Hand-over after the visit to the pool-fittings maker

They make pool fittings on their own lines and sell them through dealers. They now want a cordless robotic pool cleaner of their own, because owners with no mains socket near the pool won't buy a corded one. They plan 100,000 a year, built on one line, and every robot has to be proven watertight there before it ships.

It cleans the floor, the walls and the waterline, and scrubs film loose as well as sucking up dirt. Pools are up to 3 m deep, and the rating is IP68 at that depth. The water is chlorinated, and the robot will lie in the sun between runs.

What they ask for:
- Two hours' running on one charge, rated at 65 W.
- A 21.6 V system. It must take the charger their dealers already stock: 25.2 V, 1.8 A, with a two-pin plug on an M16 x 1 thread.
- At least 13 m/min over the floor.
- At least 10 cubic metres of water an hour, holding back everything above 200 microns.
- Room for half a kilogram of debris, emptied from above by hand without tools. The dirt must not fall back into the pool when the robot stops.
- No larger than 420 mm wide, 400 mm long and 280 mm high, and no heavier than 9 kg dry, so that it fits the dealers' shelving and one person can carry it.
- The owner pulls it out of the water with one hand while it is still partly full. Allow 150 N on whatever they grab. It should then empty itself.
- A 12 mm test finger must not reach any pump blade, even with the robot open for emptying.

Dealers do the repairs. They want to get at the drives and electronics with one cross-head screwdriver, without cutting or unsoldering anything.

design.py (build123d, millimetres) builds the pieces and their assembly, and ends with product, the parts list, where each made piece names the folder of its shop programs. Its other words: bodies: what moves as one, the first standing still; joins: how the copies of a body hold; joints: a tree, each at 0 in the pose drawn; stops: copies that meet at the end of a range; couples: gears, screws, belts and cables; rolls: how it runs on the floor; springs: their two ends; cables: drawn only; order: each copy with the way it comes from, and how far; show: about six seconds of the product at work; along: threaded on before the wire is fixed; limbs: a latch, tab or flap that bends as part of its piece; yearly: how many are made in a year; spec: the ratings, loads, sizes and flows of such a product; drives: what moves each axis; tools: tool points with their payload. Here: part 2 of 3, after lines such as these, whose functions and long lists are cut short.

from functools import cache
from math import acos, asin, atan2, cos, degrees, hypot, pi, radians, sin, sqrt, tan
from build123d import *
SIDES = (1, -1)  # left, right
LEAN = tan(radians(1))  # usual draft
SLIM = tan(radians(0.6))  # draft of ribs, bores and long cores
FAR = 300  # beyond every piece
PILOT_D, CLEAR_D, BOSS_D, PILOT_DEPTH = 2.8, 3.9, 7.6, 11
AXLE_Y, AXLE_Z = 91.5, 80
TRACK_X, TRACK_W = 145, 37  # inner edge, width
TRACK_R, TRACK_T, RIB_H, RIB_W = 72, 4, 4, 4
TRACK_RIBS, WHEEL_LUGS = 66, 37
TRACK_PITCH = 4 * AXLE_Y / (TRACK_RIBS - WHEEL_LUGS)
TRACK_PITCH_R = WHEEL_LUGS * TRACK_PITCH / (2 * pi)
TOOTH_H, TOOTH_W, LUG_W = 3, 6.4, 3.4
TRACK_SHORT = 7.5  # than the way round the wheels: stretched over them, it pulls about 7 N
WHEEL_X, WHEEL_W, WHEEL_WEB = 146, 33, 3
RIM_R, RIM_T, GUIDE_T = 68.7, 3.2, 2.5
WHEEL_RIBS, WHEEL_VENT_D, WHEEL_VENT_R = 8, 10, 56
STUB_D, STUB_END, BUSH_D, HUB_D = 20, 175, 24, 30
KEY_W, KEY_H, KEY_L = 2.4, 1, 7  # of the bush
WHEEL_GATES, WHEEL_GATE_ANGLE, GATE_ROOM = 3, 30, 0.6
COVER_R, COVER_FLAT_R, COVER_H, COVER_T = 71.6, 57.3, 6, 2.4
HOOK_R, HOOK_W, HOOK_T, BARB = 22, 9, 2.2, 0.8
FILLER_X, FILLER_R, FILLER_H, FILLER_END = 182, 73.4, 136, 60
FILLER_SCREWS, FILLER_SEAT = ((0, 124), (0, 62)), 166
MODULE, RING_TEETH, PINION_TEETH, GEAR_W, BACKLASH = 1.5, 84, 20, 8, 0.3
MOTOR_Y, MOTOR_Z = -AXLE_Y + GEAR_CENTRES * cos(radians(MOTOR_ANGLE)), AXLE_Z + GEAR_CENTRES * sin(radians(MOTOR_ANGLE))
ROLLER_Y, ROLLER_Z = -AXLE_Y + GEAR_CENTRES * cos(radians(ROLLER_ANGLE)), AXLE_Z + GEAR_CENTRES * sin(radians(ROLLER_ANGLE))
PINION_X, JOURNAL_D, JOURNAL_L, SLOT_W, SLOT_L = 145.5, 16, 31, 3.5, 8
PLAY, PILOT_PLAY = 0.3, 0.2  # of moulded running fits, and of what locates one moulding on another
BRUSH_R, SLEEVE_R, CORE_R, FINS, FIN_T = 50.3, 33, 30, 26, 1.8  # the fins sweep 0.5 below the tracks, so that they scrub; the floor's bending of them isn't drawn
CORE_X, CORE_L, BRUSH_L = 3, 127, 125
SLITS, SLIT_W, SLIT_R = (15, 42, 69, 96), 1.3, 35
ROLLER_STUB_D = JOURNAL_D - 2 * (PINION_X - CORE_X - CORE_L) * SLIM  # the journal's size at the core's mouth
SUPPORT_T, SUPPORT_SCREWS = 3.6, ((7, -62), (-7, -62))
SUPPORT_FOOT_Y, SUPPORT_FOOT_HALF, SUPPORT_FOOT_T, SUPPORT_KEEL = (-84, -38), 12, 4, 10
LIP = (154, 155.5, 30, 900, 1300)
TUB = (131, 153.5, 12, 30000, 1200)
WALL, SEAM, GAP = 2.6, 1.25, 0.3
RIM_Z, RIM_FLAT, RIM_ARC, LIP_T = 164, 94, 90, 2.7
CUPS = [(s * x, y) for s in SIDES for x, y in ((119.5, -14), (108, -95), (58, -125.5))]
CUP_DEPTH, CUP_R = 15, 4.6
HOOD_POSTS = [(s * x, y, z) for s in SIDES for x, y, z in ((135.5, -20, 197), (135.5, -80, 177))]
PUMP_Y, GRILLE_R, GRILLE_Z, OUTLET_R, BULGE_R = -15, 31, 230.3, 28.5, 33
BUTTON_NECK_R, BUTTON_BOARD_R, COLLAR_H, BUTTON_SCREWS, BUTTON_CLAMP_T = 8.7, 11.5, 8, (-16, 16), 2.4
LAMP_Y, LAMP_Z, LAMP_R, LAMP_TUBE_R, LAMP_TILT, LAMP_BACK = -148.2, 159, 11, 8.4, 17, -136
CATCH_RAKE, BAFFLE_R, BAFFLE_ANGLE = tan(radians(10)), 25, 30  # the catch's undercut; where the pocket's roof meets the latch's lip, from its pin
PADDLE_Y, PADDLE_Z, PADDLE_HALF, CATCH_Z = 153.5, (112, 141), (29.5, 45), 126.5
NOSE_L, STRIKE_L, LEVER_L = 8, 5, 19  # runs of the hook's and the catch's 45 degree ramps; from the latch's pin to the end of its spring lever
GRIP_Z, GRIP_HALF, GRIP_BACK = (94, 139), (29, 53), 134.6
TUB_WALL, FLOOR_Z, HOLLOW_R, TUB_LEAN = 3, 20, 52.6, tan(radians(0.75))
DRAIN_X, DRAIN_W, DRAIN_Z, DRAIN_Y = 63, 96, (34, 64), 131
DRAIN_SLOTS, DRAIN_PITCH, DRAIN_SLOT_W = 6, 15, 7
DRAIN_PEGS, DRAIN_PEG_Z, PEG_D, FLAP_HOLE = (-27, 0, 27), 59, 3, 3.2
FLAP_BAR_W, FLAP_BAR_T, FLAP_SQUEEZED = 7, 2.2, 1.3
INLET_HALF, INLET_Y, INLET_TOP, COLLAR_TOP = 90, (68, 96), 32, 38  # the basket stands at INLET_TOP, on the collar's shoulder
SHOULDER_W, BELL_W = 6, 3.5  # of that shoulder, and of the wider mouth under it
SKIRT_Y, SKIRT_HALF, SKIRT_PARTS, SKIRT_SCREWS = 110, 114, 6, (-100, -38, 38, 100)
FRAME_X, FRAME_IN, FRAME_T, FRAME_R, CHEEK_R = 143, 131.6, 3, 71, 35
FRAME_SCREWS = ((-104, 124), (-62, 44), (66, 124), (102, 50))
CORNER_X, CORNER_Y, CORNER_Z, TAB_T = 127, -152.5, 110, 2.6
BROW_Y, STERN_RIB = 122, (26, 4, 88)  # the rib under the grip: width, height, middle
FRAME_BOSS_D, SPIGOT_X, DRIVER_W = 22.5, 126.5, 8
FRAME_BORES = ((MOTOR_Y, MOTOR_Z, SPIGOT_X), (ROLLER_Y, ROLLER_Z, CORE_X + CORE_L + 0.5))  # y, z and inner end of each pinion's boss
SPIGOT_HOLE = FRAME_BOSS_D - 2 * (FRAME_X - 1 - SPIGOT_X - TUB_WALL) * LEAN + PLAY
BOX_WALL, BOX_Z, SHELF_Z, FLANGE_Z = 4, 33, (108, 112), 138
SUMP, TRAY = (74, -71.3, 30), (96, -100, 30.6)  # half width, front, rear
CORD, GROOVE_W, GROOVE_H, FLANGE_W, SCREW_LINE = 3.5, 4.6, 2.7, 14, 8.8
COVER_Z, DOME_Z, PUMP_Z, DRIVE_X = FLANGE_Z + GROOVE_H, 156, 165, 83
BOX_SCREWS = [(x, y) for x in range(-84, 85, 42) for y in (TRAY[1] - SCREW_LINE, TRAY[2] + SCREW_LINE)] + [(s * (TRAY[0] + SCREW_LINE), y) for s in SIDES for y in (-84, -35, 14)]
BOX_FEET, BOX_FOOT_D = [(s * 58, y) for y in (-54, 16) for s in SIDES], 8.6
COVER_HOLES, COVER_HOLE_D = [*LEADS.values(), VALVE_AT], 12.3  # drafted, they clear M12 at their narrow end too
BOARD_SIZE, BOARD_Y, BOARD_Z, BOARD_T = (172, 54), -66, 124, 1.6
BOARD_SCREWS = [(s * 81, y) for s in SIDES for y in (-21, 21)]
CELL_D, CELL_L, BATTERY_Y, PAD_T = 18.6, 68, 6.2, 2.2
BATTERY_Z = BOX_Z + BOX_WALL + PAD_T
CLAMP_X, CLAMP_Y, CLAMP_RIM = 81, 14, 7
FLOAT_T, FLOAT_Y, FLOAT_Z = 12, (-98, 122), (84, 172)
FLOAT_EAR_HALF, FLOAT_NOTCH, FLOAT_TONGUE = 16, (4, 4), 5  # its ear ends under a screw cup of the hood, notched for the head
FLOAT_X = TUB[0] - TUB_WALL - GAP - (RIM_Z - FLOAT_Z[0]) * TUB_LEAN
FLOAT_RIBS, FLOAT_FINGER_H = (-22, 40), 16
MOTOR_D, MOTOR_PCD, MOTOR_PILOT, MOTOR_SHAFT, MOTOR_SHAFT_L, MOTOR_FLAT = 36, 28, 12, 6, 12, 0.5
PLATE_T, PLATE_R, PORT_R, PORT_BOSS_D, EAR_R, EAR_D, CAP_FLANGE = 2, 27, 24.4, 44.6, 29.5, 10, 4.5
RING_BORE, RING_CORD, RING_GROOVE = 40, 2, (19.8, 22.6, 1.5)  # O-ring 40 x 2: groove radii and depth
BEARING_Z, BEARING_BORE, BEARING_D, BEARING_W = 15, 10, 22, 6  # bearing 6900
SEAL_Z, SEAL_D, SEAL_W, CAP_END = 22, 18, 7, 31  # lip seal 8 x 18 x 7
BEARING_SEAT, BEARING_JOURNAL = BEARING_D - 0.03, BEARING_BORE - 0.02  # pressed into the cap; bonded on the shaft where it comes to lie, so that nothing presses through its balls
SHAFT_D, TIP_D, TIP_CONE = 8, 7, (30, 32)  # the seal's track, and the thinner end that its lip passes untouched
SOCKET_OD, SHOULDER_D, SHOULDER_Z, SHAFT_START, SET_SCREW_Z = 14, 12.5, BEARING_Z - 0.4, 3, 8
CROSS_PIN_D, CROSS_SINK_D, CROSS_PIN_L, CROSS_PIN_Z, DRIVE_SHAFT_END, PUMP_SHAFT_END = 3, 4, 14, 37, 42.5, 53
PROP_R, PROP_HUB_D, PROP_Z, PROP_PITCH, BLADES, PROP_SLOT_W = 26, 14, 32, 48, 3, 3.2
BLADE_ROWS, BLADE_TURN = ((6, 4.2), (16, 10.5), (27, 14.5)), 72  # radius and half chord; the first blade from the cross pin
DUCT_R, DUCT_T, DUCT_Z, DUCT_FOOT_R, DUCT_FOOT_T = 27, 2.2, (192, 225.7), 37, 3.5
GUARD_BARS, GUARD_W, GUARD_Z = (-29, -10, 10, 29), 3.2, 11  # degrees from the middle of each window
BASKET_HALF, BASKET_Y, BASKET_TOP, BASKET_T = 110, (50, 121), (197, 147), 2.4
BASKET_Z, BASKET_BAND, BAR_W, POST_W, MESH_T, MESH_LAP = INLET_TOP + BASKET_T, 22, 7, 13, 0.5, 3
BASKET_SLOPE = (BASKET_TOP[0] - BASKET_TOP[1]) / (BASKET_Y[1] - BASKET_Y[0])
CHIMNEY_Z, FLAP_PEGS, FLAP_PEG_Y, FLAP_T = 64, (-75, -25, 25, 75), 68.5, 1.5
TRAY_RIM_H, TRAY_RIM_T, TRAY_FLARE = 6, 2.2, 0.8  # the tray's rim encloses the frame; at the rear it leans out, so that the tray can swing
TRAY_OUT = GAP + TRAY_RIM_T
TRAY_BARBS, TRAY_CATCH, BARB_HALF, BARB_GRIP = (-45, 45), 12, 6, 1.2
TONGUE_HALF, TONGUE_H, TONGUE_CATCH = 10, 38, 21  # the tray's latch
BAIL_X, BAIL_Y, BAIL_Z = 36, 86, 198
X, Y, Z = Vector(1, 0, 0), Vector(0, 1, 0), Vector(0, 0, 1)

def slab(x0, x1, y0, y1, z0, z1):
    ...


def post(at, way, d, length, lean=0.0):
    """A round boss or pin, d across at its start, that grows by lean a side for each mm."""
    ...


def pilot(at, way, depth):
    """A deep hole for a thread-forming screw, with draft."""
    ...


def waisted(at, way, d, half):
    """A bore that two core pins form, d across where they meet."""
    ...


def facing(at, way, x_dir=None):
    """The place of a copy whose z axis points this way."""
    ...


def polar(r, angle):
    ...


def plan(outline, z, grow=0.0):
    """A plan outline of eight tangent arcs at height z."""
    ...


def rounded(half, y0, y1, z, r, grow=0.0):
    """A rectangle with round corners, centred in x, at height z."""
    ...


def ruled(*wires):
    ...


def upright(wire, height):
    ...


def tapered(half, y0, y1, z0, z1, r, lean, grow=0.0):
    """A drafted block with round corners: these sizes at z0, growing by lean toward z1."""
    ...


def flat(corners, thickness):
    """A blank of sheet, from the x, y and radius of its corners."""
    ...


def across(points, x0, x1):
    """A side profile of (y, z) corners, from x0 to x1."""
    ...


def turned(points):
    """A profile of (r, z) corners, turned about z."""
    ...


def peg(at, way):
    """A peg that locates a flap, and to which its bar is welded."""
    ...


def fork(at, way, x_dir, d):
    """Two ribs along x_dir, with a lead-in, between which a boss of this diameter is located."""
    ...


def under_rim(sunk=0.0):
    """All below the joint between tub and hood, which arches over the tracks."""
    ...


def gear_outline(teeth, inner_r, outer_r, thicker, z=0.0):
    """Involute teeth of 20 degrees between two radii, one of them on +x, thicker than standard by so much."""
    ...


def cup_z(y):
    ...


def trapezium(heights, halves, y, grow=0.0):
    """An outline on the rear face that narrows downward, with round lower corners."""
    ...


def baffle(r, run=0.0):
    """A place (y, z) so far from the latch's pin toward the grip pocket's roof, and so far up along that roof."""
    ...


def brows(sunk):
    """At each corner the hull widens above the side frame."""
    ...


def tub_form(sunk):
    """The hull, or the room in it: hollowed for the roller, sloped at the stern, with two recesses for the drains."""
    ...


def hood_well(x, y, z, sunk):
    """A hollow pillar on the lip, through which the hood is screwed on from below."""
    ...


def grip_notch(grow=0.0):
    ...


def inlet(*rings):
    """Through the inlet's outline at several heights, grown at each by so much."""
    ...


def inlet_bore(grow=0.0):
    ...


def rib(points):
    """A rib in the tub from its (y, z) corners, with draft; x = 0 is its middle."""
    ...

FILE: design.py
def guides():
    """Ribs that carry the floats and the basket, and whose ramps lead the basket home."""
    foot, ledge, wall = FLOOR_Z + TUB_WALL - 1, FLOAT_Z[0], FLOAT_X + 1
    side, front, rear = BASKET_HALF + TRAY_OUT + 0.5, BASKET_Y[0] - TRAY_OUT - 0.5, BASKET_Y[1] + TRAY_OUT + TRAY_FLARE + 0.5
    face, top = FLOAT_X - FLOAT_T, ledge + FLOAT_FINGER_H
    ramp = [(side - 0.2, foot), (side + 0.2, 62), (face + 0.4, ledge), (wall, ledge), (wall, foot)]
    finger = [(face - 3.6, foot), (face - 2.6, top), (face - 1.4, top), (face - 0.2, top - 4), (face - 0.1, ledge), (wall, ledge), (wall, foot)]
    along = [(FLOAT_RIBS[1] - 2, foot), (FLOAT_RIBS[1] - 1, ledge), (front - 0.4, 62), (front, INLET_TOP), (INLET_Y[1], INLET_TOP), (INLET_Y[1] + 0.2, foot)]
    stern = [(rear - 0.2, foot), (rear + 0.2, 60), (GRIP_BACK + 1, GRIP_Z[0] - 2), (160, GRIP_Z[0] - 2), (160, foot)]
    return [
        *(Pos(0, y) * Rot(0, 0, -90 * s) * rib(corners) for s in SIDES for corners, ys in ((ramp, (66, 102)), (finger, FLOAT_RIBS)) for y in ys),
        *(Pos(s * (INLET_HALF + 11), 0) * rib(along) for s in SIDES),
        *((Pos(s * DRAIN_X, 0) * rib(stern)) & tub_form(TUB_WALL / 2) for s in SIDES),
    ]


def make_tub():
    floor = FLOOR_Z + TUB_WALL
    with BuildPart() as tub:
        add(upright(plan(LIP, 120), 60) - under_rim(LIP_T))
        add(tub_form(0))
        add(under_rim(), mode=Mode.INTERSECT)
        add([brow & under_rim(LIP_T / 2) for brow in brows(0)])
        add([hood_well(*at, 0) for at in HOOD_POSTS])
        add([post((s * (FRAME_X - FRAME_T), y, z), -s * X, BOSS_D, 12, LEAN) for s in SIDES for y, z in FRAME_SCREWS])
        with BuildSketch(Plane.XZ.offset(-CORNER_Y)):  # bosses for the corner screws, square where the side slides end
            with Locations((CORNER_X, CORNER_Z)):
                Circle(BOSS_D / 2)
                Polygon((0, 0), (0, BOSS_D / 2), (-BOSS_D / 2 - 0.1, BOSS_D / 2 + 0.1), (-BOSS_D / 2, 0), align=None)
            mirror(about=Plane.YZ)
        extrude(amount=14, dir=Y)
        add([tub_form(TUB_WALL), grip_notch(0.1), *(hood_well(*at, 2.4) for at in HOOD_POSTS)], mode=Mode.SUBTRACT)
        add(brows(TUB_WALL), mode=Mode.SUBTRACT)
        add([post((x, y, z - 4), Z, CLEAR_D, 5) for x, y, z in HOOD_POSTS], mode=Mode.SUBTRACT)
        add([post((s * (FRAME_X - FRAME_T), y, z), -s * X, PILOT_D, PILOT_DEPTH) for s in SIDES for y, z in FRAME_SCREWS], mode=Mode.SUBTRACT)
        add([post((s * CORNER_X, CORNER_Y, CORNER_Z), Y, PILOT_D, PILOT_DEPTH) for s in SIDES], mode=Mode.SUBTRACT)
        add([post((s * 120, MOTOR_Y, MOTOR_Z), s * X, SPIGOT_HOLE, 15) for s in SIDES], mode=Mode.SUBTRACT)
        # Floor: inlet with its collar, bosses for skirt and roller support, holes and forks for the sealed unit
        add([inlet((floor - 1, SHOULDER_W + 0.2), (INLET_TOP, SHOULDER_W)), inlet((INLET_TOP, 2.3), (COLLAR_TOP - 2, 2.2), (COLLAR_TOP, 1.1))])
        add(inlet_bore(), mode=Mode.SUBTRACT)
        bosses = [*SUPPORT_SCREWS, *((x, SKIRT_Y) for x in SKIRT_SCREWS)]
        add([post((*at, INLET_TOP), -Z, BOSS_D, INLET_TOP - floor + 1, LEAN) for at in bosses])
        add([post((*at, FLOOR_Z), Z, PILOT_D, PILOT_DEPTH - 0.6) for at in bosses], mode=Mode.SUBTRACT)
        add([post((*at, FLOOR_Z), Z, CLEAR_D, TUB_WALL) for at in BOX_FEET], mode=Mode.SUBTRACT)
        add([jaw for at in BOX_FEET[:2] for jaw in fork((*at, floor), Z, X, BOX_FOOT_D)])
        add(guides())
        # Stern: drain slots, pegs for the flaps, an oval rim between them and a rib under the grip
        with BuildSketch(Plane.XZ.offset(-DRAIN_Y)):
            with Locations((DRAIN_X, DRAIN_Z[0] + 12), (-DRAIN_X, DRAIN_Z[0] + 12)):
                with GridLocations(DRAIN_PITCH, 0, DRAIN_SLOTS, 1):
                    Rectangle(DRAIN_SLOT_W, 16)
        extrude(amount=TUB_WALL + 1, mode=Mode.SUBTRACT)
        add([peg((s * DRAIN_X + x, DRAIN_Y, DRAIN_PEG_Z), Y) for s in SIDES for x in DRAIN_PEGS])
        with BuildSketch(Plane.XZ.offset(-152)):
            with Locations((0, 72)):
                SlotOverall(15, 10, rotation=90)
                SlotOverall(10, 5, rotation=90, mode=Mode.SUBTRACT)
        add(extrude(amount=8, mode=Mode.PRIVATE) - tub_form(TUB_WALL / 2))
        width, height, z = STERN_RIB
        add(facing((0, TUB[1] - 2.5, z), Y, X) * tapered(width / 2, -height / 2, height / 2, 0, 3.4, 1, -2 * LEAN))
    return tub.part


def grip_form(sunk):
    """The grip's cup, or the finger room in it."""
    return ruled(trapezium(GRIP_Z, GRIP_HALF, 156, -sunk), trapezium((GRIP_Z[0], GRIP_Z[1] - 0.4 * (not sunk)), GRIP_HALF, GRIP_BACK + sunk, -sunk - 3))


def over_catch(rear):
    """The hook's way in, as far back as this y: its floor is the ramp on which the hook rides down."""
    low, high = CATCH_Z + 1.4, CATCH_Z + 1.4 + STRIKE_L
    return across([(130, low), (GRIP_BACK, low), (GRIP_BACK + STRIKE_L, high), (rear, high), (rear, 150), (130, 150)], -11, 11)


def make_grip_pocket():
    """The recess in the stern, a piece of its own because its floor would trap the tub's core."""
    with BuildPart() as grip:
        add(grip_form(0))
        add(Solid.extrude(Face(trapezium((GRIP_Z[0], GRIP_Z[1] - 2), (GRIP_HALF[0], GRIP_HALF[1] - 1), 156, 3.5)), -Y * 6) - tub_form(0))
        add([grip_form(WALL), slab(-FAR, FAR, 154.9, FAR, 0, FAR)], mode=Mode.SUBTRACT)
        add(across([baffle(BAFFLE_R, -12), baffle(BAFFLE_R, 0.4), baffle(BAFFLE_R + 2.4, 0.4), baffle(BAFFLE_R + 2.4, -12)], -60, 60) & grip_form(WALL / 2))  # roof
        add(across([baffle(BAFFLE_R, -14), baffle(BAFFLE_R, 3), baffle(BAFFLE_R - 10, 3), baffle(BAFFLE_R - 10, -14)], -60, 60), mode=Mode.SUBTRACT)
        add(facing((0, GRIP_BACK + 1, CATCH_Z), Y, -X) * tapered(14, -0.5, STRIKE_L + 1.4, 0, STRIKE_L - 0.4, 0.5, -LEAN))  # the catch
        add(over_catch(150), mode=Mode.SUBTRACT)
        edge = lambda run: (GRIP_BACK - GAP + run, CATCH_Z + GAP + run * CATCH_RAKE)  # the latch hooks under this window's edge
        add(across([edge(-4), edge(8), (edge(8)[0], CATCH_Z - 6), (edge(-4)[0], CATCH_Z - 6)], -11, 11), mode=Mode.SUBTRACT)
    return grip.part


def frame_outline(x, grow):
    """Guard round both wheels, drawn out to a cheek round the roller's end."""
    rings = [(Vector(AXLE_Y, AXLE_Z), FRAME_R), (Vector(-AXLE_Y, AXLE_Z), FRAME_R), (Vector(ROLLER_Y, ROLLER_Z), CHEEK_R), (Vector(-AXLE_Y, AXLE_Z), FRAME_R)]
    turns = []
    for (a, ra), (b, rb) in zip(rings, rings[1:] + rings[:1]):
        turns.append((degrees(atan2((b - a).Y, (b - a).X) - acos((ra - rb) / (b - a).length))) % 360)
    at = lambda k, angle: Vector(x, *tuple(rings[k % 4][0] + Vector(*polar(rings[k % 4][1] + grow, angle)))[:2])
    edges = []
    for k, last in enumerate(turns):
        first = turns[k - 1]
        edges += [Edge.make_three_point_arc(at(k, first), at(k, first + (last - first) % 360 / 2), at(k, last)), Edge.make_line(at(k, last), at(k + 1, last))]
    return Wire(edges)


def frame_form(sunk):
    """The side frame's outside, or the room in it: a tray with two axle stubs and two pillars for the filler."""
    inner = FRAME_IN - 2 * bool(sunk)
    with BuildPart() as form:
        add(ruled(frame_outline(FRAME_X - sunk, -sunk - 0.3), frame_outline(inner, -sunk)))
        for s in SIDES:
            add(post((inner, s * AXLE_Y, AXLE_Z), X, STUB_D - 2 * sunk + 2 * (WHEEL_X - inner) * SLIM, STUB_END - sunk - inner, -SLIM))
        add([post((FILLER_SEAT - sunk, y, z), -X, 2 * (CUP_R + FRAME_T - sunk), FILLER_SEAT - sunk - inner, LEAN) for y, z in FILLER_SCREWS])
    return form.part


def corner_tab():
    """The ear for the corner screw; y = 0 lies on the tub's boss."""
    reach = FRAME_X - CORNER_X - 1
    with BuildPart() as tab:
        with BuildSketch(Plane.XZ.offset(-1)):
            Circle(5)
            Polygon((0, -5), (reach, -5.3), (reach, 5.3), (0, 5), align=None)
            Circle(CLEAR_D / 2, mode=Mode.SUBTRACT)
        extrude(amount=TAB_T + 2)
        with BuildSketch():
            Polygon((-6, -10 * SLIM), (20, 16 * SLIM), (20, -TAB_T - 16 * SLIM), (-6, 10 * SLIM - TAB_T), align=None)
        extrude(amount=6, both=True, mode=Mode.INTERSECT)
    return tab.part


def corner_apron():
    """Above that ear the guard runs in to the nose; x = 0 is the frame's inner edge."""
    corners = [(-0.3, 4.3), (-TAB_T + 0.3, 4.3), (4.8, 13.8), (5.6, 10.9)]
    root = Wire.make_polygon([(0.3, y, z) for y, z in corners])
    return ruled(root, Pos(CORNER_X - FRAME_IN - 2, 0) * root.offset_2d(-0.15, Kind.INTERSECTION))


def driver_notches():
    """Through them a driver reaches the hood's screws from below."""
    return [facing((FRAME_X - FRAME_T, y, AXLE_Z), -X, Y) * tapered(DRIVER_W / 2, -FRAME_R - 2, FRAME_R + 2, 0, 9, 1, 4 * LEAN) for x, y, _ in HOOD_POSTS if x > 0]


@cache
def make_left_frame():
    """The motor pinion's boss enters the tub as a spigot and closes its hole; a fork round the rearmost screw boss clocks the frame."""
    with BuildPart() as frame:
        add(frame_form(0))
        add(frame_form(FRAME_T), mode=Mode.SUBTRACT)
        add([post((STUB_END - 1, s * AXLE_Y, AXLE_Z), -X, BOSS_D, 12, -SLIM) for s in SIDES])
        add([pilot((STUB_END, s * AXLE_Y, AXLE_Z), -X, 14) for s in SIDES], mode=Mode.SUBTRACT)
        add([post((FRAME_X - 1, y, z), -X, FRAME_BOSS_D, FRAME_X - 1 - end, -LEAN) for y, z, end in FRAME_BORES])
        chamfer(frame.edges().group_by(Axis.X)[0], 0.6)
        add([post((FRAME_X - 1, y, z), X, FRAME_BOSS_D, PINION_X - GAP - FRAME_X + 1, -LEAN) for y, z, _ in FRAME_BORES])
        add([post((PINION_X, y, z), -X, JOURNAL_D + PLAY, 20, -SLIM) for y, z, _ in FRAME_BORES], mode=Mode.SUBTRACT)
        add(fork((FRAME_X - FRAME_T, *FRAME_SCREWS[-1]), -X, Y, BOSS_D))
        add(driver_notches(), mode=Mode.SUBTRACT)
        add([post((FRAME_X, y, z), -X, CLEAR_D, FRAME_T) for y, z in FRAME_SCREWS], mode=Mode.SUBTRACT)
        add([post((FILLER_SEAT, y, z), -X, CLEAR_D, FRAME_T) for y, z in FILLER_SCREWS], mode=Mode.SUBTRACT)
        add([Pos(CORNER_X, CORNER_Y, CORNER_Z) * corner_tab(), Pos(FRAME_IN, CORNER_Y, CORNER_Z) * corner_apron()])
    return frame.part


def make_right_frame():
    with BuildPart() as frame:
        add(make_left_frame().mirror(Plane.YZ))
    return frame.part


def filler_outline(grow, z):
    """The waist between the wheel covers: x along the robot, y up from the axles."""
    r, h, end = FILLER_R - grow, FILLER_H / 2 + grow, FILLER_END + 3 * grow
    tip = sqrt(r**2 - (AXLE_Y - end) ** 2)
    edges = []
    for s in SIDES:
        edges += [Edge.make_three_point_arc((s * end, -s * tip, z), (s * (AXLE_Y - r), 0, z), (s * end, s * tip, z))]
        edges += Wire.make_polygon([(s * end, s * tip, z), (s * end, s * h, z), (-s * end, s * h, z), (-s * end, s * tip, z)], close=False).edges()
    return Wire(edges)


def filler_room(sunk):
    depth, r = FILLER_X - WHEEL_X, FILLER_R + sunk
    block = tapered(FILLER_END, -FILLER_H / 2 + sunk, FILLER_H / 2 - sunk, -sunk, -depth - 2, 0.5, SLIM)
    return block.cut(*[post((s * AXLE_Y, 0, 0), -Z, 2 * r, depth + 3, -SLIM) for s in SIDES]) & tapered(FILLER_END - 7.5 - sunk, -80, 80, 0, -depth - 3, 1, SLIM)


def make_filler():
    """z = 0 is its face; its top and bottom walls carry the track between the wheels."""
    with BuildPart() as filler:
        add(ruled(filler_outline(0, 0), filler_outline((FILLER_X - WHEEL_X) * SLIM, WHEEL_X - FILLER_X)))
        add(filler_room(WALL), mode=Mode.SUBTRACT)
        with BuildSketch() as arch:  # a sunk field of ribs
            with Locations((0, -FILLER_H / 2 + 24)):
                Rectangle(2 * FILLER_END, 40)
            with Locations((0, -66)):
                Circle(38, mode=Mode.INTERSECT)
            with Locations((AXLE_Y, 0), (-AXLE_Y, 0)):
                Circle(FILLER_R + 2, mode=Mode.SUBTRACT)
        extrude(amount=-0.4, mode=Mode.SUBTRACT)
        with BuildSketch():
            with GridLocations(8.6, 0, 9, 1):
                Rectangle(5.6, FILLER_H)
            add(arch.sketch, mode=Mode.INTERSECT)
        extrude(amount=-1.1, mode=Mode.SUBTRACT)
        seats = [(y, z - AXLE_Z, FILLER_SEAT - FILLER_X) for y, z in FILLER_SCREWS]
        add([post(at, Z, BOSS_D, -at[2] - 2, SLIM) for at in seats])
        add([pilot(at, Z, -at[2] - WALL) for at in seats], mode=Mode.SUBTRACT)
    return filler.part


def make_drain_flap():
    """Hangs under a bar outside the slots: suction shuts it, and the water inside pushes it open."""
    with BuildPart() as flap:
        with BuildSketch():
            with Locations((0, -9.5)):
                RectangleRounded(DRAIN_W - 6, 28.6, 2)
            with Locations(*[(x, 0) for x in DRAIN_PEGS]):
                Circle(FLAP_HOLE / 2, mode=Mode.SUBTRACT)
        extrude(amount=FLAP_T)
    return flap.part


def flap_bar(pegs):
    """Squeezes a flap's root, and is welded to its pegs."""
    with BuildPart() as bar:
        with BuildSketch():
            RectangleRounded(pegs[-1] - pegs[0] + 12, FLAP_BAR_W, 2)
            with Locations(*[(x, 0) for x in pegs]):
                Circle(PEG_D / 2, mode=Mode.SUBTRACT)
        extrude(amount=FLAP_BAR_T)
    return bar.part


def make_drain_bar():
    return flap_bar(DRAIN_PEGS)


def make_skirt():
    """Slit rubber strip behind the inlet; z = 0 is the tub's bottom."""
    with BuildPart() as skirt:
        add(across([(-6, 0), (8.4, 0), (8.1, 1 - FLOOR_Z), (6.6, 1 - FLOOR_Z), (6.3, -2), (-6, -2)], -SKIRT_HALF, SKIRT_HALF))
        with Locations((0, 7, -FLOOR_Z)):
            with GridLocations(2 * SKIRT_HALF / SKIRT_PARTS, 0, SKIRT_PARTS - 1, 1):
                Box(1.4, 6, 26, mode=Mode.SUBTRACT)
        with Locations(*[(x, 0) for x in SKIRT_SCREWS]):
            Hole(CLEAR_D / 2)
    return skirt.part


def make_skirt_bar():
    with BuildPart() as bar:
        with BuildSketch():
            RectangleRounded(2 * SKIRT_HALF, 11.6, 2)
            with Locations(*[(x, 0) for x in SKIRT_SCREWS]):
                Circle(CLEAR_D / 2, mode=Mode.SUBTRACT)
        extrude(amount=3)
    return bar.part


# Running gear: z along the axle, outward


def track_place(run):
    """A place on the track's inner face, so far along its fitted pitch line from the top of the front wheel: x along it, y outward."""
    span = AXLE_Y - TRACK_SHORT / 4
    straight, half = 2 * span, 2 * span + pi * TRACK_PITCH_R
    lap, run = divmod(span + (run - AXLE_Y) * half / (half + TRACK_SHORT / 2), half)
    bend = degrees(max(run - straight, 0) / TRACK_PITCH_R)
    return Rot(0, 0, 180 * lap) * Pos(min(run, straight) - span, 0) * Rot(0, 0, -bend) * Pos(0, TRACK_R)


def make_track():
    """Drawn as moulded, TRACK_SHORT shorter than it sits, and so into the wheels. Its teeth run between their flanges and their covers."""
    with BuildPart() as cleat:
        with BuildSketch(Plane.XY.offset(0.5)):
            Polygon((-RIB_W / 2 - 0.2, TRACK_T - 1), (RIB_W / 2 + 0.2, TRACK_T - 1), (RIB_W / 2 - 0.6, TRACK_T + RIB_H), (0.6 - RIB_W / 2, TRACK_T + RIB_H), align=None)
        extrude(amount=TRACK_W - 1)
        fillet(cleat.edges().filter_by(Axis.X).group_by(Axis.Y)[-1], 3)
    with BuildPart() as track:
        with BuildSketch():
            SlotCenterToCenter(2 * AXLE_Y - TRACK_SHORT / 2, 2 * (TRACK_R + TRACK_T))
            SlotCenterToCenter(2 * AXLE_Y - TRACK_SHORT / 2, 2 * TRACK_R, mode=Mode.SUBTRACT)
        extrude(amount=TRACK_W)
        add([track_place(k * TRACK_PITCH) * cleat.part for k in range(TRACK_RIBS)])
        with BuildSketch(Plane.XY.offset(WHEEL_X - TRACK_X + GEAR_W + GAP)):  # inner teeth
            with Locations(*[track_place((k + 0.5) * TRACK_PITCH) for k in range(TRACK_RIBS)]):
                Polygon((-TOOTH_W / 2 - 0.3, 1), (0.9 - TOOTH_W / 2, -TOOTH_H), (TOOTH_W / 2 - 0.9, -TOOTH_H), (TOOTH_W / 2 + 0.3, 1), align=None)
        extrude(amount=WHEEL_W - GEAR_W - 2 * GAP)
    return track.part


def make_wheel():
    """Inner ring gear and a flange for the track on the inboard side, lugs for the track on the outboard side."""
    web, hub = GEAR_W + WHEEL_WEB, STUB_END - WHEEL_X - GAP
    ring_r = MODULE * RING_TEETH / 2
    with BuildPart() as wheel:
        with BuildSketch(Plane.XZ):
            Polygon((BUSH_D / 2, 0), (RIM_R - 0.1, 0), (RIM_R, GEAR_W - GUIDE_T), (TRACK_R - 0.1, GEAR_W - GUIDE_T), (TRACK_R, GEAR_W), (RIM_R, GEAR_W), (RIM_R - 0.3, WHEEL_W), (RIM_R - RIM_T + 0.3, WHEEL_W), (RIM_R - RIM_T, web), (HUB_D / 2 + 0.2, web), (HUB_D / 2 - 0.1, hub), (BUSH_D / 2 - hub * SLIM, hub), align=None)
        revolve(axis=Axis.Z)
        gaps = [gear_outline(RING_TEETH, ring_r - 0.9 * MODULE + grow, ring_r + 1.25 * MODULE + grow, BACKLASH / 2 + 2 * grow, z) for z, grow in ((0, GEAR_W * SLIM), (GEAR_W, 0))]
        add(ruled(*gaps) - post((0, 0, 0), Z, HUB_D, GEAR_W, LEAN), mode=Mode.SUBTRACT)
        add(tapered(BUSH_D / 2 + KEY_H + 0.2, -KEY_W / 2 - 0.15, KEY_W / 2 + 0.15, -1, KEY_L + 0.4, 0.5, -SLIM), mode=Mode.SUBTRACT)
        lug_section = lambda z, less: Wire.make_polygon([(r, s * (w - less), z) for r, s, w in ((RIM_R - 1, -1, LUG_W / 2 + 0.3), (TRACK_R - less, -1, LUG_W / 2 - 0.5), (TRACK_R - less, 1, LUG_W / 2 - 0.5), (RIM_R - 1, 1, LUG_W / 2 + 0.3))])
        with PolarLocations(0, WHEEL_LUGS):
            add(ruled(lug_section(GEAR_W, 0.05), lug_section(WHEEL_W, 0.3)))
        with PolarLocations((HUB_D / 2 + RIM_R - RIM_T) / 2, WHEEL_RIBS, 180 / WHEEL_RIBS):
            add(tapered((RIM_R - RIM_T - HUB_D / 2) / 2 + 1, -1.1, 1.1, web - 1, hub - 2, 0.5, -SLIM))
        with Locations((0, 0, GEAR_W)):
            with PolarLocations(HOOK_R - HOOK_T / 2 - 0.9, 4):  # windows for the cover's hooks
                Box(HOOK_T + 2, HOOK_W + 0.6, 2 * WHEEL_WEB + 1, mode=Mode.SUBTRACT)
            with PolarLocations(WHEEL_VENT_R, WHEEL_RIBS):  # air leaves the covered wheel in the pool, and water on land
                Cylinder(WHEEL_VENT_D / 2, 2 * WHEEL_WEB + 1, mode=Mode.SUBTRACT)
    return wheel.part


def make_wheel_bush():
    """Stub, bush and hub have the same slight taper, their draft. Two keys make it turn with the wheel."""
    flange, end = WHEEL_X - FRAME_X - GAP, STUB_END - WHEEL_X - GAP
    bore, seat = (lambda z: ((STUB_D + PLAY) / 2 - z * SLIM, z)), (lambda z: (BUSH_D / 2 + 0.04 - z * SLIM, z))
    with BuildPart() as bush:
        with BuildSketch(Plane.XZ):
            Polygon(bore(0.5 - flange), (STUB_D / 2 + 0.7, -flange), (HUB_D / 2, -flange), (HUB_D / 2, 0), seat(0), seat(end - 0.6), (BUSH_D / 2 - 0.8, end), bore(end), align=None)
        revolve(axis=Axis.Z)
        add(tapered(BUSH_D / 2 + KEY_H, -KEY_W / 2, KEY_W / 2, -1, KEY_L, 0.5, -SLIM) - post((0, 0, -2), Z, BUSH_D - 2, KEY_L + 3))
        with PolarLocations(0, 2 * WHEEL_GATES, WHEEL_GATE_ANGLE):  # room for the wheel's gate marks, either way round
            add(slab(0, HUB_D, -2, 2, -GATE_ROOM, 0) - post((0, 0, -1), Z, 2 * seat(0)[0], 2), mode=Mode.SUBTRACT)
    return bush.part


def make_wheel_cover():
    """z = 0 lies on the wheel's rim; four hooks catch behind its web, on ramps that let it be prised off."""
    catch = GEAR_W - WHEEL_W
    with BuildPart() as cover:
        with BuildSketch(Plane.XZ) as section:
            rim = RIM_R - RIM_T - 0.1
            Polygon((0, COVER_H), (COVER_FLAT_R - 0.2, COVER_H), (COVER_FLAT_R, COVER_H - 0.6), (COVER_R, 3), (COVER_R, 0), (rim, 0), (rim, -2.5), (rim - 1.8, -2.5), (rim - 2, 1.8), (COVER_FLAT_R - 4, COVER_H - COVER_T), (0, COVER_H - COVER_T), align=None)
            fillet(section.vertices().sort_by_distance((COVER_R, 3))[0], 1.5)
        revolve(axis=Axis.Z)
        with PolarLocations(HOOK_R, 4, -90):
            hook = [(BARB + 0.3, 4), (BARB + 0.2, -3), (0.25, -5), (0, catch), (BARB + 0.1, catch - 0.6), (BARB + 0.1, catch - 1.1), (-0.6, catch - 3.5), (0.4 - HOOK_T, catch - 3.5), (-HOOK_T, 4)]
            add(Rot(0, 0, -90) * (across(hook, -HOOK_W, HOOK_W) & tapered(HOOK_W / 2 + 0.2, -9, 9, 4, catch - 4, 1, -SLIM)))
    return cover.part


def make_pinion():
    """z = 0 is the teeth's inner face. The hub is the journal; its slot takes a cross pin or the roller's key, and its bore floats on the drive shaft."""
    pitch_r = MODULE * PINION_TEETH / 2
    with BuildPart() as pinion:
        extrude(Face(gear_outline(PINION_TEETH, pitch_r - 1.25 * MODULE, pitch_r + MODULE, -BACKLASH / 2)), amount=GEAR_W)
        add(post((0, 0, 0), -Z, JOURNAL_D, JOURNAL_L, -SLIM))
        chamfer(pinion.edges().group_by(Axis.Z)[0], 0.6)
        add(turned([(0, 3), (pitch_r - 4.6, 3), (pitch_r - 4.4, GEAR_W), (0, GEAR_W)]), mode=Mode.SUBTRACT)
        add(post((0, 0, 12 - JOURNAL_L), -Z, TIP_D + 2 * PLAY, 12, SLIM), mode=Mode.SUBTRACT)
        add(post((0, 0, 14 - JOURNAL_L), Z, SHAFT_D + 1.6, JOURNAL_L, LEAN), mode=Mode.SUBTRACT)  # the web left between both bores lets no unfiltered water through them into the hull
        add(tapered(12, -SLOT_W / 2, SLOT_W / 2, SLOT_L - JOURNAL_L, -JOURNAL_L, 0.5, SLIM), mode=Mode.SUBTRACT)
    return pinion.part


def make_roller_core():
    """The same at both ends: a socket for the pinion or the support's stub, with a key across its floor."""
    half, socket = CORE_L / 2, CORE_X + CORE_L - PINION_X + JOURNAL_L
    bore, cone = (ROLLER_STUB_D + PLAY) / 2, half * SLIM
    with BuildPart() as core:
        with BuildSketch(Plane.XZ):
            Polygon((0, 1.4), (bore - cone, 1.4), (bore, half), (bore + 2, half), (bore + 2 + cone, 1.4), (CORE_R - 3.2, 1.4), (CORE_R - 3.2 + cone, half), (CORE_R + 0.4 - cone, half), (CORE_R + 0.4, 0), (0, 0), align=None)
        revolve(axis=Axis.Z)
        with PolarLocations((CORE_R + bore) / 2 - 0.5, 6):
            add(tapered((CORE_R - bore) / 2 - 1.3, -1.3, 1.3, 0, half - 3, 0.8, -SLIM))
        key = lambda z, t: Wire.make_polygon([(-bore - 1, -t, z), (bore + 1, -t, z), (bore + 1, t, z), (-bore - 1, t, z)])
        add(ruled(key(0, SLOT_W / 2 + 0.4), key(half - socket + SLOT_L - 0.5, SLOT_W / 2 - 0.2)))
        mirror(about=Plane.XY)
    return core.part


def brush_blank():
    """Rubber sleeve with rows of fins, stretched over the core."""
    with BuildPart() as blank:
        with BuildSketch():
            Circle(SLEEVE_R)
            with PolarLocations(0, FINS):
                Polygon((SLEEVE_R - 1, -FIN_T / 2 - 0.2), (BRUSH_R, 0.3 - FIN_T / 2), (BRUSH_R, FIN_T / 2 - 0.3), (SLEEVE_R - 1, FIN_T / 2 + 0.2), align=None)
            Circle(CORE_R - 0.6, mode=Mode.SUBTRACT)
        extrude(amount=BRUSH_L)
    return blank.part


def make_brush():
    """The fins are slit after moulding."""
    with BuildPart() as brush:
        add(brush_blank())
        add([turned([(SLIT_R, z), (BRUSH_R + 1, z), (BRUSH_R + 1, z + SLIT_W), (SLIT_R, z + SLIT_W)]) for z in SLITS], mode=Mode.SUBTRACT)
    return brush.part


def make_centre_support():
    """A disc between the roller halves with a stub each way, on an arm from the tub's bottom. z = 0 is the centreline, the origin the roller's axis."""
    wall, bottom = HOLLOW_R - 0.5, FLOOR_Z - ROLLER_Z
    (start, end), sole, keel = (y - ROLLER_Y for y in SUPPORT_FOOT_Y), bottom - SUPPORT_FOOT_T, bottom - SUPPORT_KEEL
    with BuildPart() as support:
        with BuildSketch() as arm:
            Circle(SLEEVE_R + 1)
            Polygon((10, -32), (start, keel), (end - 16, keel), (end - 1, sole + 1), (end - 1, bottom - 0.01), (wall, bottom - 0.01), (wall, 4), (20, 26), align=None)
            fillet(arm.vertices().sort_by_distance((wall, bottom))[0], 9)
        extrude(amount=SUPPORT_T / 2, both=True)
        with BuildSketch():  # foot
            Polygon((start, sole), (end, sole), (end, bottom), (start, bottom), align=None)
        extrude(amount=SUPPORT_FOOT_HALF, both=True, taper=0.6)
        Cylinder(JOURNAL_D / 2 + 2, 2 * (CORE_X - GAP))
        add([post((0, 0, s * (CORE_X - 1)), s * Z, ROLLER_STUB_D, 8, -SLIM) for s in SIDES])
        chamfer([e for e in support.edges() if abs(e.center().Z) > CORE_X + 6.9 and e.center().X < SLEEVE_R], 0.6)
        add(waisted((0, 0, 0), Z, JOURNAL_D - 5.2, 12), mode=Mode.SUBTRACT)
        add([post((y - ROLLER_Y, bottom, x), -Y, CLEAR_D, SUPPORT_FOOT_T) for x, y in SUPPORT_SCREWS], mode=Mode.SUBTRACT)
    return support.part


# Sealed unit but for its flange

EARS = [polar(EAR_R, a) for a in (0, 120, 240)]
MOTOR_SCREWS = [polar(MOTOR_PCD / 2, a) for a in (45, 135, 225, 315)]
DUCT_FEET = [polar(DUCT_FOOT_R, a) for a in (60, 180, 300)]
DRIVE_PORTS = [facing((s * DRIVE_X, MOTOR_Y, MOTOR_Z), s * X, Y) for s in SIDES]
PUMP_PORT = facing((0, PUMP_Y, PUMP_Z), Z, Y)
PORTS = [*DRIVE_PORTS, PUMP_PORT]


def port_boss(depth):
    """The ring and three bosses that a motor plate is screwed to; z = 0 is their face."""
    return [post((0, 0, 0), -Z, PORT_BOSS_D, depth, SLIM), *(post((*at, 0), -Z, BOSS_D + 0.6, depth, LEAN) for at in EARS)]


def port_holes():
    """The bore that centres the motor, a recess for the O-ring round it, and three screw holes."""
    recess = post((0, 0, 0), -Z, MOTOR_D + 2 * (RING_GROOVE[1] - RING_GROOVE[0]), RING_GROOVE[2])
    return [post((0, 0, 0), -Z, MOTOR_D + 0.5, 16, -SLIM), recess, *(post((*at, 0), -Z, PILOT_D, PILOT_DEPTH - 0.6) for at in EARS)]


def box_form(sunk):
    """A deep sump for motors and battery under a wide tray for the board."""
    sump, tray = (lambda z, grow: rounded(*SUMP, z, 6, grow - sunk)), (lambda z, grow: rounded(*TRAY, z, 12, grow - sunk))
    low, high, top = SHELF_Z[0] + sunk, SHELF_Z[1] + sunk, FLANGE_Z + 4 * bool(sunk)
    return ruled(sump(BOX_Z + sunk, (BOX_Z + sunk - low) * SLIM), sump(low, 0), tray(high, (high - FLANGE_Z) * SLIM), tray(top, (top - FLANGE_Z) * SLIM))


def flange_face(z, inner, outer):
    """A band round the box's rim, between two distances from its outer wall."""
    return Face(rounded(*TRAY, z, 12, outer), [rounded(*TRAY, z, 12, inner)])


def make_box():
    floor, feet = BOX_Z + BOX_WALL, FLOOR_Z + TUB_WALL
    with BuildPart() as box:
        add(box_form(0))
        add(ruled(rounded(*TRAY, FLANGE_Z - BOX_WALL, 12, FLANGE_W - 0.1), rounded(*TRAY, FLANGE_Z, 12, FLANGE_W)))
        add([port * boss for port in DRIVE_PORTS for boss in port_boss(DRIVE_X - SUMP[0] + 3)])
        add([post((*at, feet), Z, BOX_FOOT_D, BOX_Z - feet + 1, SLIM) for at in BOX_FEET])
        add([post((*at, FLANGE_Z - 11), Z, BOSS_D, 8, LEAN) for at in BOX_SCREWS])
        add([post((*at, COVER_Z), -Z, BOSS_D, GROOVE_H + 1) for at in BOX_SCREWS])
        extrude(flange_face(FLANGE_Z, -BOX_WALL, BOX_WALL / 2 + GROOVE_W - 2), amount=GROOVE_H, dir=Z)
        extrude(flange_face(FLANGE_Z, -2, GROOVE_W - 2), amount=GROOVE_H, dir=Z, mode=Mode.SUBTRACT)
        add([box_form(BOX_WALL), *(port * hole for port in DRIVE_PORTS for hole in port_holes())], mode=Mode.SUBTRACT)
        add([pilot((*at, COVER_Z), -Z, 15) for at in BOX_SCREWS], mode=Mode.SUBTRACT)
        add([post((*at, feet), Z, PILOT_D, PILOT_DEPTH) for at in BOX_FEET], mode=Mode.SUBTRACT)
        seats = [*((x, BOARD_Y + y) for x, y in BOARD_SCREWS), *((s * CLAMP_X, CLAMP_Y) for s in SIDES)]
        add([post((*at, BOARD_Z), -Z, BOSS_D, BOARD_Z - SHELF_Z[1], LEAN) for at in seats])
        add([post((*at, BOARD_Z), -Z, PILOT_D, 9) for at in seats], mode=Mode.SUBTRACT)
        # The battery's nest
        nest = tapered(3 * CELL_D + 2.6, BATTERY_Y - CELL_D - 2.6, 50, floor - 1, floor + 16, 4, -SLIM) & box_form(BOX_WALL / 2)
        add(nest - tapered(3 * CELL_D + 0.4, BATTERY_Y - CELL_D - 0.4, 60, floor - 2, floor + 17, 2, SLIM))
    return box.part


def dome_form(sunk):
    return tapered(*TRAY, COVER_Z - bool(sunk), DOME_Z - sunk, 12, -2 * LEAN, -sunk)

def make_box_cover():
    with BuildPart() as cover:
        add(tapered(*TRAY, COVER_Z, COVER_Z + BOX_WALL, 12, -LEAN, FLANGE_W))
        add(dome_form(0))
        fillet(cover.edges().group_by(Axis.Z)[-1], 4)
        rise = PUMP_Z - DOME_Z + 1
        add([PUMP_PORT * boss for boss in [*port_boss(rise), *(post((*at, 0), -Z, BOSS_D, rise, LEAN) for at in DUCT_FEET)]])
        add(dome_form(BOX_WALL), mode=Mode.SUBTRACT)
        ceiling = DOME_Z - BOX_WALL + 1  # ribs against the water's pressure
        add([Pos(x, 0) * tapered(1.3, TRAY[1] + 3, TRAY[2] - 3, ceiling, ceiling - 6, 0.6, -LEAN) for x in (-46, 46)])
        add(tapered(46, -66, -63.4, ceiling, ceiling - 6, 0.6, -LEAN))
        add([PUMP_PORT * hole for hole in [*port_holes(), *(post((*at, 0), -Z, PILOT_D, PILOT_DEPTH - 0.6) for at in DUCT_FEET)]], mode=Mode.SUBTRACT)
        add([post((*at, COVER_Z), Z, CLEAR_D, BOX_WALL) for at in BOX_SCREWS], mode=Mode.SUBTRACT)
        add([post((*at, DOME_Z), -Z, COVER_HOLE_D, BOX_WALL, -LEAN) for at in COVER_HOLES], mode=Mode.SUBTRACT)
    return cover.part


def plate_corners():
    """The plate's outline: x, y and radius of its three ears and of the three arcs between them."""
    turn = acos((PLATE_R - EAR_D / 2) / EAR_R)
    return [corner for a in (0, 120, 240) for corner in ((*polar(PLATE_R / cos(turn), a), EAR_D / 2), (*polar(PLATE_R / cos(pi / 3 - turn), a + 60), PLATE_R - 1))]


def make_motor_plate():
    """Carries a motor on heat-sink paste and closes its port. Its rim stands out past cap and boss, and gives the motor's heat to the water."""
    with BuildPart() as plate:
        add(flat(plate_corners(), PLATE_T))
        Hole(MOTOR_PILOT / 2 + 0.05)
        with Locations(*MOTOR_SCREWS):
            Hole(1.7)
        with Locations(*EARS):
            Hole(CLEAR_D / 2)
    return plate.part


def seal_cap_form(stock):
    """Holds a bearing and, outside it, a lip seal, each behind a lead-in; as moulded, both seats have stock for boring."""
    inner, outer, deep = RING_GROOVE
    seat, seal, flange = BEARING_Z + BEARING_W, SEAL_Z + SEAL_W, PLATE_T + CAP_FLANGE
    with BuildPart() as cap:
        with BuildSketch(Plane.XZ):
            Polygon(
                (17.5, PLATE_T), (inner, PLATE_T), (inner, PLATE_T + deep), (outer, PLATE_T + deep), (outer, PLATE_T), (PORT_R, PLATE_T), (PORT_R - CAP_FLANGE * SLIM, flange), (20.2, flange), (14.4, BEARING_Z), (14.2, SEAL_Z + 1), (12.3, SEAL_Z + 3), (12.2, CAP_END - 1), (11.2, CAP_END),
                (5.5, CAP_END), (5.5, seal), (SEAL_D / 2 - 1.4 * stock, seal), (SEAL_D / 2 - stock, SEAL_Z + 0.4 + 2.8 * stock), (SEAL_D / 2 + 0.5, seat), (BEARING_SEAT / 2 - 1.4 * stock, seat), (BEARING_SEAT / 2 - stock, BEARING_Z + 2 * stock), (BEARING_SEAT / 2 + 0.6, BEARING_Z - 1.2), (17.4, 5.2),
                align=None,
            )  # fmt: skip
        revolve(axis=Axis.Z)
        with PolarLocations(EAR_R - 1, 3):
            add(tapered(EAR_D / 2 + 0.7, -EAR_D / 2, EAR_D / 2, PLATE_T, flange, 4.5, -LEAN))
        with Locations(*[(*at, flange) for at in EARS]):
            Hole(CLEAR_D / 2)
    return cap.part


def make_seal_cap():
    return seal_cap_form(0)


def shaft_steps(end):
    """Radius and height along the shaft from its shoulder: the bearing's seat, the seal's track and the tip, each thinner than the one before."""
    seat, track, tip, top = BEARING_JOURNAL / 2, SHAFT_D / 2, TIP_D / 2, BEARING_Z + BEARING_W
    return [(seat, SHOULDER_Z), (seat, top - 0.4), (seat - 0.4, top), (track, top), (track, TIP_CONE[0]), (tip, TIP_CONE[1]), (tip, end - 1), (tip - 0.4, end)]


def output_shaft(end):
    with BuildPart() as shaft:
        with BuildSketch(Plane.XZ):
            big = SOCKET_OD / 2
            Polygon((0, SHAFT_START), (big - 0.3, SHAFT_START), (big, SHAFT_START + 0.3), (big, SHOULDER_Z - 2), (SHOULDER_D / 2, SHOULDER_Z - 1), (SHOULDER_D / 2, SHOULDER_Z), *shaft_steps(end), (0, end), align=None)
        revolve(axis=Axis.Z)
        add(turned([(0, 0), (MOTOR_SHAFT / 2, 0), (MOTOR_SHAFT / 2, MOTOR_SHAFT_L + 0.7), (MOTOR_SHAFT / 2 - 0.1, MOTOR_SHAFT_L + 0.7), (MOTOR_SHAFT / 2 - 0.1, MOTOR_SHAFT_L + 1.2), (0, MOTOR_SHAFT_L + 2.25)]), mode=Mode.SUBTRACT)
        add([post((0, 0, SET_SCREW_Z), X, 4, big + 1), post((-big, 0, CROSS_PIN_Z), X, CROSS_PIN_D, 2 * big)], mode=Mode.SUBTRACT)
        add([post((s * TIP_D / 2, 0, CROSS_PIN_Z), -s * X, CROSS_SINK_D, CROSS_SINK_D / 2 - 1, -1) for s in SIDES], mode=Mode.SUBTRACT)
    return shaft.part


def make_drive_shaft():
    return output_shaft(DRIVE_SHAFT_END)


def make_pump_shaft():
    with BuildPart() as shaft:
        add(output_shaft(PUMP_SHAFT_END))
        end = PUMP_SHAFT_END  # M4 for the propeller's screw
        add(turned([(0, end), (2, end), (2, end - 9), (1.65, end - 9), (1.65, end - 11), (0, end - 11.6)]), mode=Mode.SUBTRACT)
    return shaft.part


def blade_section(r, half, below, above, lean=0.0):
    """A blade's section at radius r, about the chord line that the pitch gives it; its edges lean out downward."""
    rise, mid = half * min(PROP_PITCH / (2 * pi * r), 1.1), PROP_Z + 10
    foot = lambda s, z: (r, s * (half + (z - below(z)) * lean), below(z))
    return Wire.make_polygon([(r, -half, mid + rise + above), (r, half, mid - rise + above), foot(1, mid - rise), foot(-1, mid + rise)])


def under_blade(wider):
    return Solid.make_loft([blade_section(r, half + wider, lambda z: PROP_Z - 1, 0, 4 * LEAN) for r, half in BLADE_ROWS])


def make_propeller():
    top = PUMP_SHAFT_END + 2.5
    with BuildPart() as propeller:
        with PolarLocations(0, BLADES, BLADE_TURN):
            add(Solid.make_loft([blade_section(r, half, lambda z: z - 1.1, 1.1) for r, half in BLADE_ROWS]))
            add(under_blade(0.6) & post((0, 0, PROP_Z), Z, PROP_HUB_D + 0.1, 20, LEAN))  # there the hub's draft runs the other way
        add(post((0, 0, PROP_Z), Z, 2 * PROP_R, 20), mode=Mode.INTERSECT)
        add(turned([(0, PROP_Z), (PROP_HUB_D / 2, PROP_Z), (PROP_HUB_D / 2 - 0.2, PROP_Z + 16), (5.5, top), (0, top)]))
        add([post((0, 0, PUMP_SHAFT_END), -Z, TIP_D + 0.03, PUMP_SHAFT_END - PROP_Z, SLIM), post((0, 0, PROP_Z), Z, 4.4, 30)], mode=Mode.SUBTRACT)
        add(tapered(12, -PROP_SLOT_W / 2, PROP_SLOT_W / 2, CROSS_PIN_Z + 2, PROP_Z, 0.5, SLIM) & post((0, 0, 0), Z, PROP_HUB_D + 0.6, 60), mode=Mode.SUBTRACT)
    return propeller.part


def duct_windows(lift=0.0):
    """The three openings between the duct's legs; z = 0 is the pump's port."""
    top = DUCT_Z[0] - PUMP_Z + lift
    wedge = lambda z, less: Wire.make_polygon([(3 + less, 0, z), (*polar(60, -49.5 + less), z), (70, 0, z), (*polar(60, 49.5 - less), z)])
    return [Rot(0, 0, a) * ruled(wedge(-1, 0), wedge(top, 1.8)) for a in (0, 120, 240)]


def make_duct():
    height = DUCT_Z[1] - PUMP_Z
    with BuildPart() as duct:
        add(turned([(DUCT_R + 0.6, 0), (DUCT_R + 0.6 + DUCT_T, 0), (DUCT_R - 0.3 + DUCT_T, height), (DUCT_R - 0.3, height)]))
        add(duct_windows(), mode=Mode.SUBTRACT)
        with PolarLocations(0, 3):  # bars in the windows keep fingers from the blades
            add([Rot(0, 0, a) * Pos(DUCT_R + 0.2 + DUCT_T / 2, 0) * tapered(DUCT_T / 2 - 0.1, -GUARD_W / 2, GUARD_W / 2, DUCT_Z[0] - PUMP_Z + 0.5, GUARD_Z, 0.7, -SLIM) for a in GUARD_BARS])
        with BuildSketch():
            with PolarLocations(DUCT_FOOT_R - 2.3, 3, 60):
                RectangleRounded(13.2, 9, 1.5)
            with Locations(*DUCT_FEET):
                Circle(CLEAR_D / 2, mode=Mode.SUBTRACT)
        extrude(amount=DUCT_FOOT_T)
    return duct.part


def clamp_form(sunk):
    low = BATTERY_Z + CELL_L + PAD_T
    return tapered(3 * CELL_D, CLAMP_Y - 8, CLAMP_Y + 8, low + sunk, BOARD_Z + 2.4 + bool(sunk), 3, 2 * LEAN, -sunk)


def make_battery_clamp():
    with BuildPart() as clamp:
        with BuildSketch(Plane.XY.offset(BOARD_Z)):
            with Locations((0, CLAMP_Y)):
                RectangleRounded(2 * CLAMP_X + 12, 19, 4)
            with Locations((CLAMP_X, CLAMP_Y), (-CLAMP_X, CLAMP_Y)):
                Circle(CLEAR_D / 2, mode=Mode.SUBTRACT)
        extrude(amount=2.4)
        rim = lambda grow, lean: tapered(CLAMP_X + 6, CLAMP_Y - 9.5, CLAMP_Y + 9.5, BOARD_Z + 2.4, BOARD_Z + 2.4 + CLAMP_RIM, 4, lean, grow)
        add(rim(0, -LEAN) - rim(-2, LEAN))
        add(clamp_form(0))
        add(clamp_form(2.2), mode=Mode.SUBTRACT)
    return clamp.part


def make_battery_pad():
    """3 mm foam, squeezed to PAD_T."""
    with BuildPart() as pad:
        with BuildSketch():
            RectangleRounded(6 * CELL_D - 4, 15, 2)
        extrude(amount=3)
    return pad.part


def float_corners():
    """The float's outline, up from the ribs' ledges and clear of the roller's hollow: y, height and radius."""
    (front, rear), (_, cup_y), (half, deep) = FLOAT_Y, CUPS[0], FLOAT_NOTCH
    top, ear = FLOAT_Z[1] - FLOAT_Z[0], cup_z(cup_y) - WALL - 0.1 - FLOAT_Z[0]
    first, last = FLOAT_RIBS[0] + 1.1, FLOAT_RIBS[1] - 1.1
    tongue = [(first, 0, 0.5), (first, -FLOAT_TONGUE, 2), (last, -FLOAT_TONGUE, 2), (last, 0, 0.5)]
    half_ear = [(FLOAT_EAR_HALF, top, 5), (FLOAT_EAR_HALF, ear, 5), (half, ear, 1), (half, ear - deep, 1)]
    whole_ear = [(cup_y + s * y, z, r) for s in SIDES for y, z, r in half_ear[::s]]
    return [(front, 16, 5), (front + 16, 0, 5), *tongue, (rear, 0, 5), (rear, top, 5), *whole_ear, (front, top, 5)]


def make_side_float():
    """Rigid closed-cell foam. It stands in the slots of two ribs against the tub's side, with its tongue between them, and the hood keeps it down."""
    return flat(float_corners(), FLOAT_T)


def make_main_board():
    with BuildPart() as board:
        with BuildSketch():
            RectangleRounded(*BOARD_SIZE, 3)
            with Locations(*BOARD_SCREWS):
                Circle(CLEAR_D / 2, mode=Mode.SUBTRACT)
        extrude(amount=BOARD_T)
    return board.part


def round_board(r):
    with BuildPart() as board:
        Cylinder(r, BOARD_T, align=(Align.CENTER, Align.CENTER, Align.MIN))
    return board.part


def make_button_board():
    return round_board(BUTTON_BOARD_R)


def make_lamp_board():
    return round_board(LAMP_TUBE_R - 1.5)


# Basket


def basket_z(y):
    return BASKET_TOP[0] - (y - BASKET_Y[0]) * BASKET_SLOPE


def basket_form(sunk):
    drop = sunk * hypot(1, BASKET_SLOPE)
    below_top = across([(40, 0), (130, 0), (130, basket_z(130) - drop), (40, basket_z(40) - drop)], -FAR, FAR)
    return tapered(BASKET_HALF, *BASKET_Y, BASKET_Z - bool(sunk), 210, 7, -SLIM, SLIM * bool(sunk) - sunk) & below_top


@cache
def basket_walls():
    """For each wall of the basket: its inner face (z inward, y up the wall), and the corners of its field of windows."""
    (front, rear), low = BASKET_Y, BASKET_BAND
    wall = lambda at, out: Plane(Vector(*at, BASKET_Z), x_dir=out.cross(Z), z_dir=-(out + Z * SLIM)).offset(BASKET_T)
    field = lambda half, y0, y1, y2: [(-half, y0), (half, y0), (half, y1), (-half, y2)]
    high = lambda y: round(basket_z(y) - BASKET_Z - 11)
    wide, deep, mid = BASKET_HALF - POST_W, (rear - front) / 2 - POST_W + 2, (front + rear) / 2
    roof = Plane((0, mid, basket_z(mid)), x_dir=-X, z_dir=(0, -BASKET_SLOPE, -1)).offset(BASKET_T)
    run = round((rear - front) / 2 * hypot(1, BASKET_SLOPE) - 11)
    return {
        "front": (wall((0, front), -Y), field(wide, low, high(front + 3), high(front + 3))),
        "rear": (wall((0, rear), Y), field(wide, low, high(rear - 3), high(rear - 3))),
        "left": (wall((BASKET_HALF, mid), X), field(deep, low, high(mid - deep), high(mid + deep))),
        "right": (wall((-BASKET_HALF, mid), -X), field(deep, low, high(mid + deep), high(mid - deep))),
        "top": (roof, field(wide, -run, run, run)),
    }


def barb(y, way, catch, reach):
    """A barb on the frame's front or rear wall, over which the tray snaps from below."""
    top, out = BASKET_Z + catch, reach + BARB_GRIP
    return across([(y + way * d, top - drop) for d, drop in ((-1, 2 * out + 1), (-0.1, 2 * out + 1), (out, 0.8), (out, 0), (-1, 0))], -BARB_HALF, BARB_HALF)


def mesh_places():
    """Each cloth lies in its wall, flush with the inner face; the right one is the left one turned over."""
    return {name: Location(wall) * (Rot(0, 180, 0) if name == "right" else Pos(0, 0, -MESH_T)) for name, (wall, _) in basket_walls().items()}


def meshes():
    return [place * mesh_panel("left" if name == "right" else name) for name, place in mesh_places().items()]


def make_basket():
    """Moulded over its five cloths."""
    bars = {"front": ((-BAIL_X, BAIL_X), (64, 106)), "rear": ((-BAIL_X, BAIL_X), ()), "left": ((), (52, 84)), "right": ((), (52, 84)), "top": ((-BAIL_X, BAIL_X), (0,))}
    with BuildPart() as basket:
        add(basket_form(0))
        add(basket_form(BASKET_T), mode=Mode.SUBTRACT)
        for name, (wall, corners) in basket_walls().items():
            with BuildSketch(wall.offset(0.2)):
                Polygon(*corners, align=None)
                for x in bars[name][0]:
                    with Locations((x, 0)):
                        Rectangle(BAR_W, 400, mode=Mode.SUBTRACT)
                for y in bars[name][1]:
                    with Locations((0, y)):
                        Rectangle(400, BAR_W, mode=Mode.SUBTRACT)
            extrude(amount=5, dir=Z if name == "top" else Vector(-wall.z_dir.X, -wall.z_dir.Y, 0).normalized(), mode=Mode.SUBTRACT)
        add(meshes(), mode=Mode.SUBTRACT)
        add([barb(BASKET_Y[1], 1, TONGUE_CATCH, GAP + TRAY_FLARE + 0.2), *(Pos(x, 0) * barb(BASKET_Y[0], -1, TRAY_CATCH, GAP + 0.2) for x in TRAY_BARBS)])
        add([post((s * BAIL_X, BAIL_Y, basket_z(BAIL_Y) + 2), -Z, 3.2, 6) - basket_form(1.3) for s in SIDES], mode=Mode.SUBTRACT)
    return basket.part


def mesh_panel(name):
    """180 micron cloth that laps the windows of one wall."""
    with BuildPart() as mesh:
        with BuildSketch():
            Polygon(*basket_walls()[name][1], align=None)
            offset(amount=MESH_LAP)
        extrude(amount=MESH_T)
    return mesh.part


def make_front_mesh():
    return mesh_panel("front")


def make_rear_mesh():
    return mesh_panel("rear")


def make_side_mesh():
    return mesh_panel("left")


def make_top_mesh():
    return mesh_panel("top")


def chimney(sunk):
    return tapered(INLET_HALF, *INLET_Y, INLET_TOP - bool(sunk), CHIMNEY_Z - sunk, 8, -LEAN, 2.65 + BASKET_T - sunk)


def tongue_profile(depth):
    """The tray's latch from the side, so deep behind its inner face: it stands on the rim, and its tip leans out for the finger."""
    y, knee, top = BASKET_Y[1] + GAP + TRAY_FLARE + depth, BASKET_Z + TONGUE_H - 9, BASKET_Z + TONGUE_H
    return [(y, BASKET_Z + TRAY_RIM_H - 1), (y + 0.25, knee), (y + 2, top)]


def tray_rim(sunk):
    """The outside of the tray's rim or, sunk by its thickness, the inside."""
    (front, rear), grow = BASKET_Y, TRAY_OUT - sunk
    foot = rounded(BASKET_HALF, front, rear, BASKET_Z if sunk else INLET_TOP, 7, grow - 0.15 * (not sunk))
    return ruled(foot, rounded(BASKET_HALF, front, rear + TRAY_FLARE, BASKET_Z + TRAY_RIM_H, 7, grow + 0.1 * bool(sunk)))


def tray_windows():
    """For the frame's barbs: in the latch, and in the two front ears."""
    window = lambda x, y, way, catch, deep: slab(x - BARB_HALF - GAP, x + BARB_HALF + GAP, y, y + way * 5, BASKET_Z + catch - deep, BASKET_Z + catch + 0.1)
    return [window(0, BASKET_Y[1], 1, TONGUE_CATCH, 5), *(window(x, BASKET_Y[0], -1, TRAY_CATCH, 4.6) for x in TRAY_BARBS)]
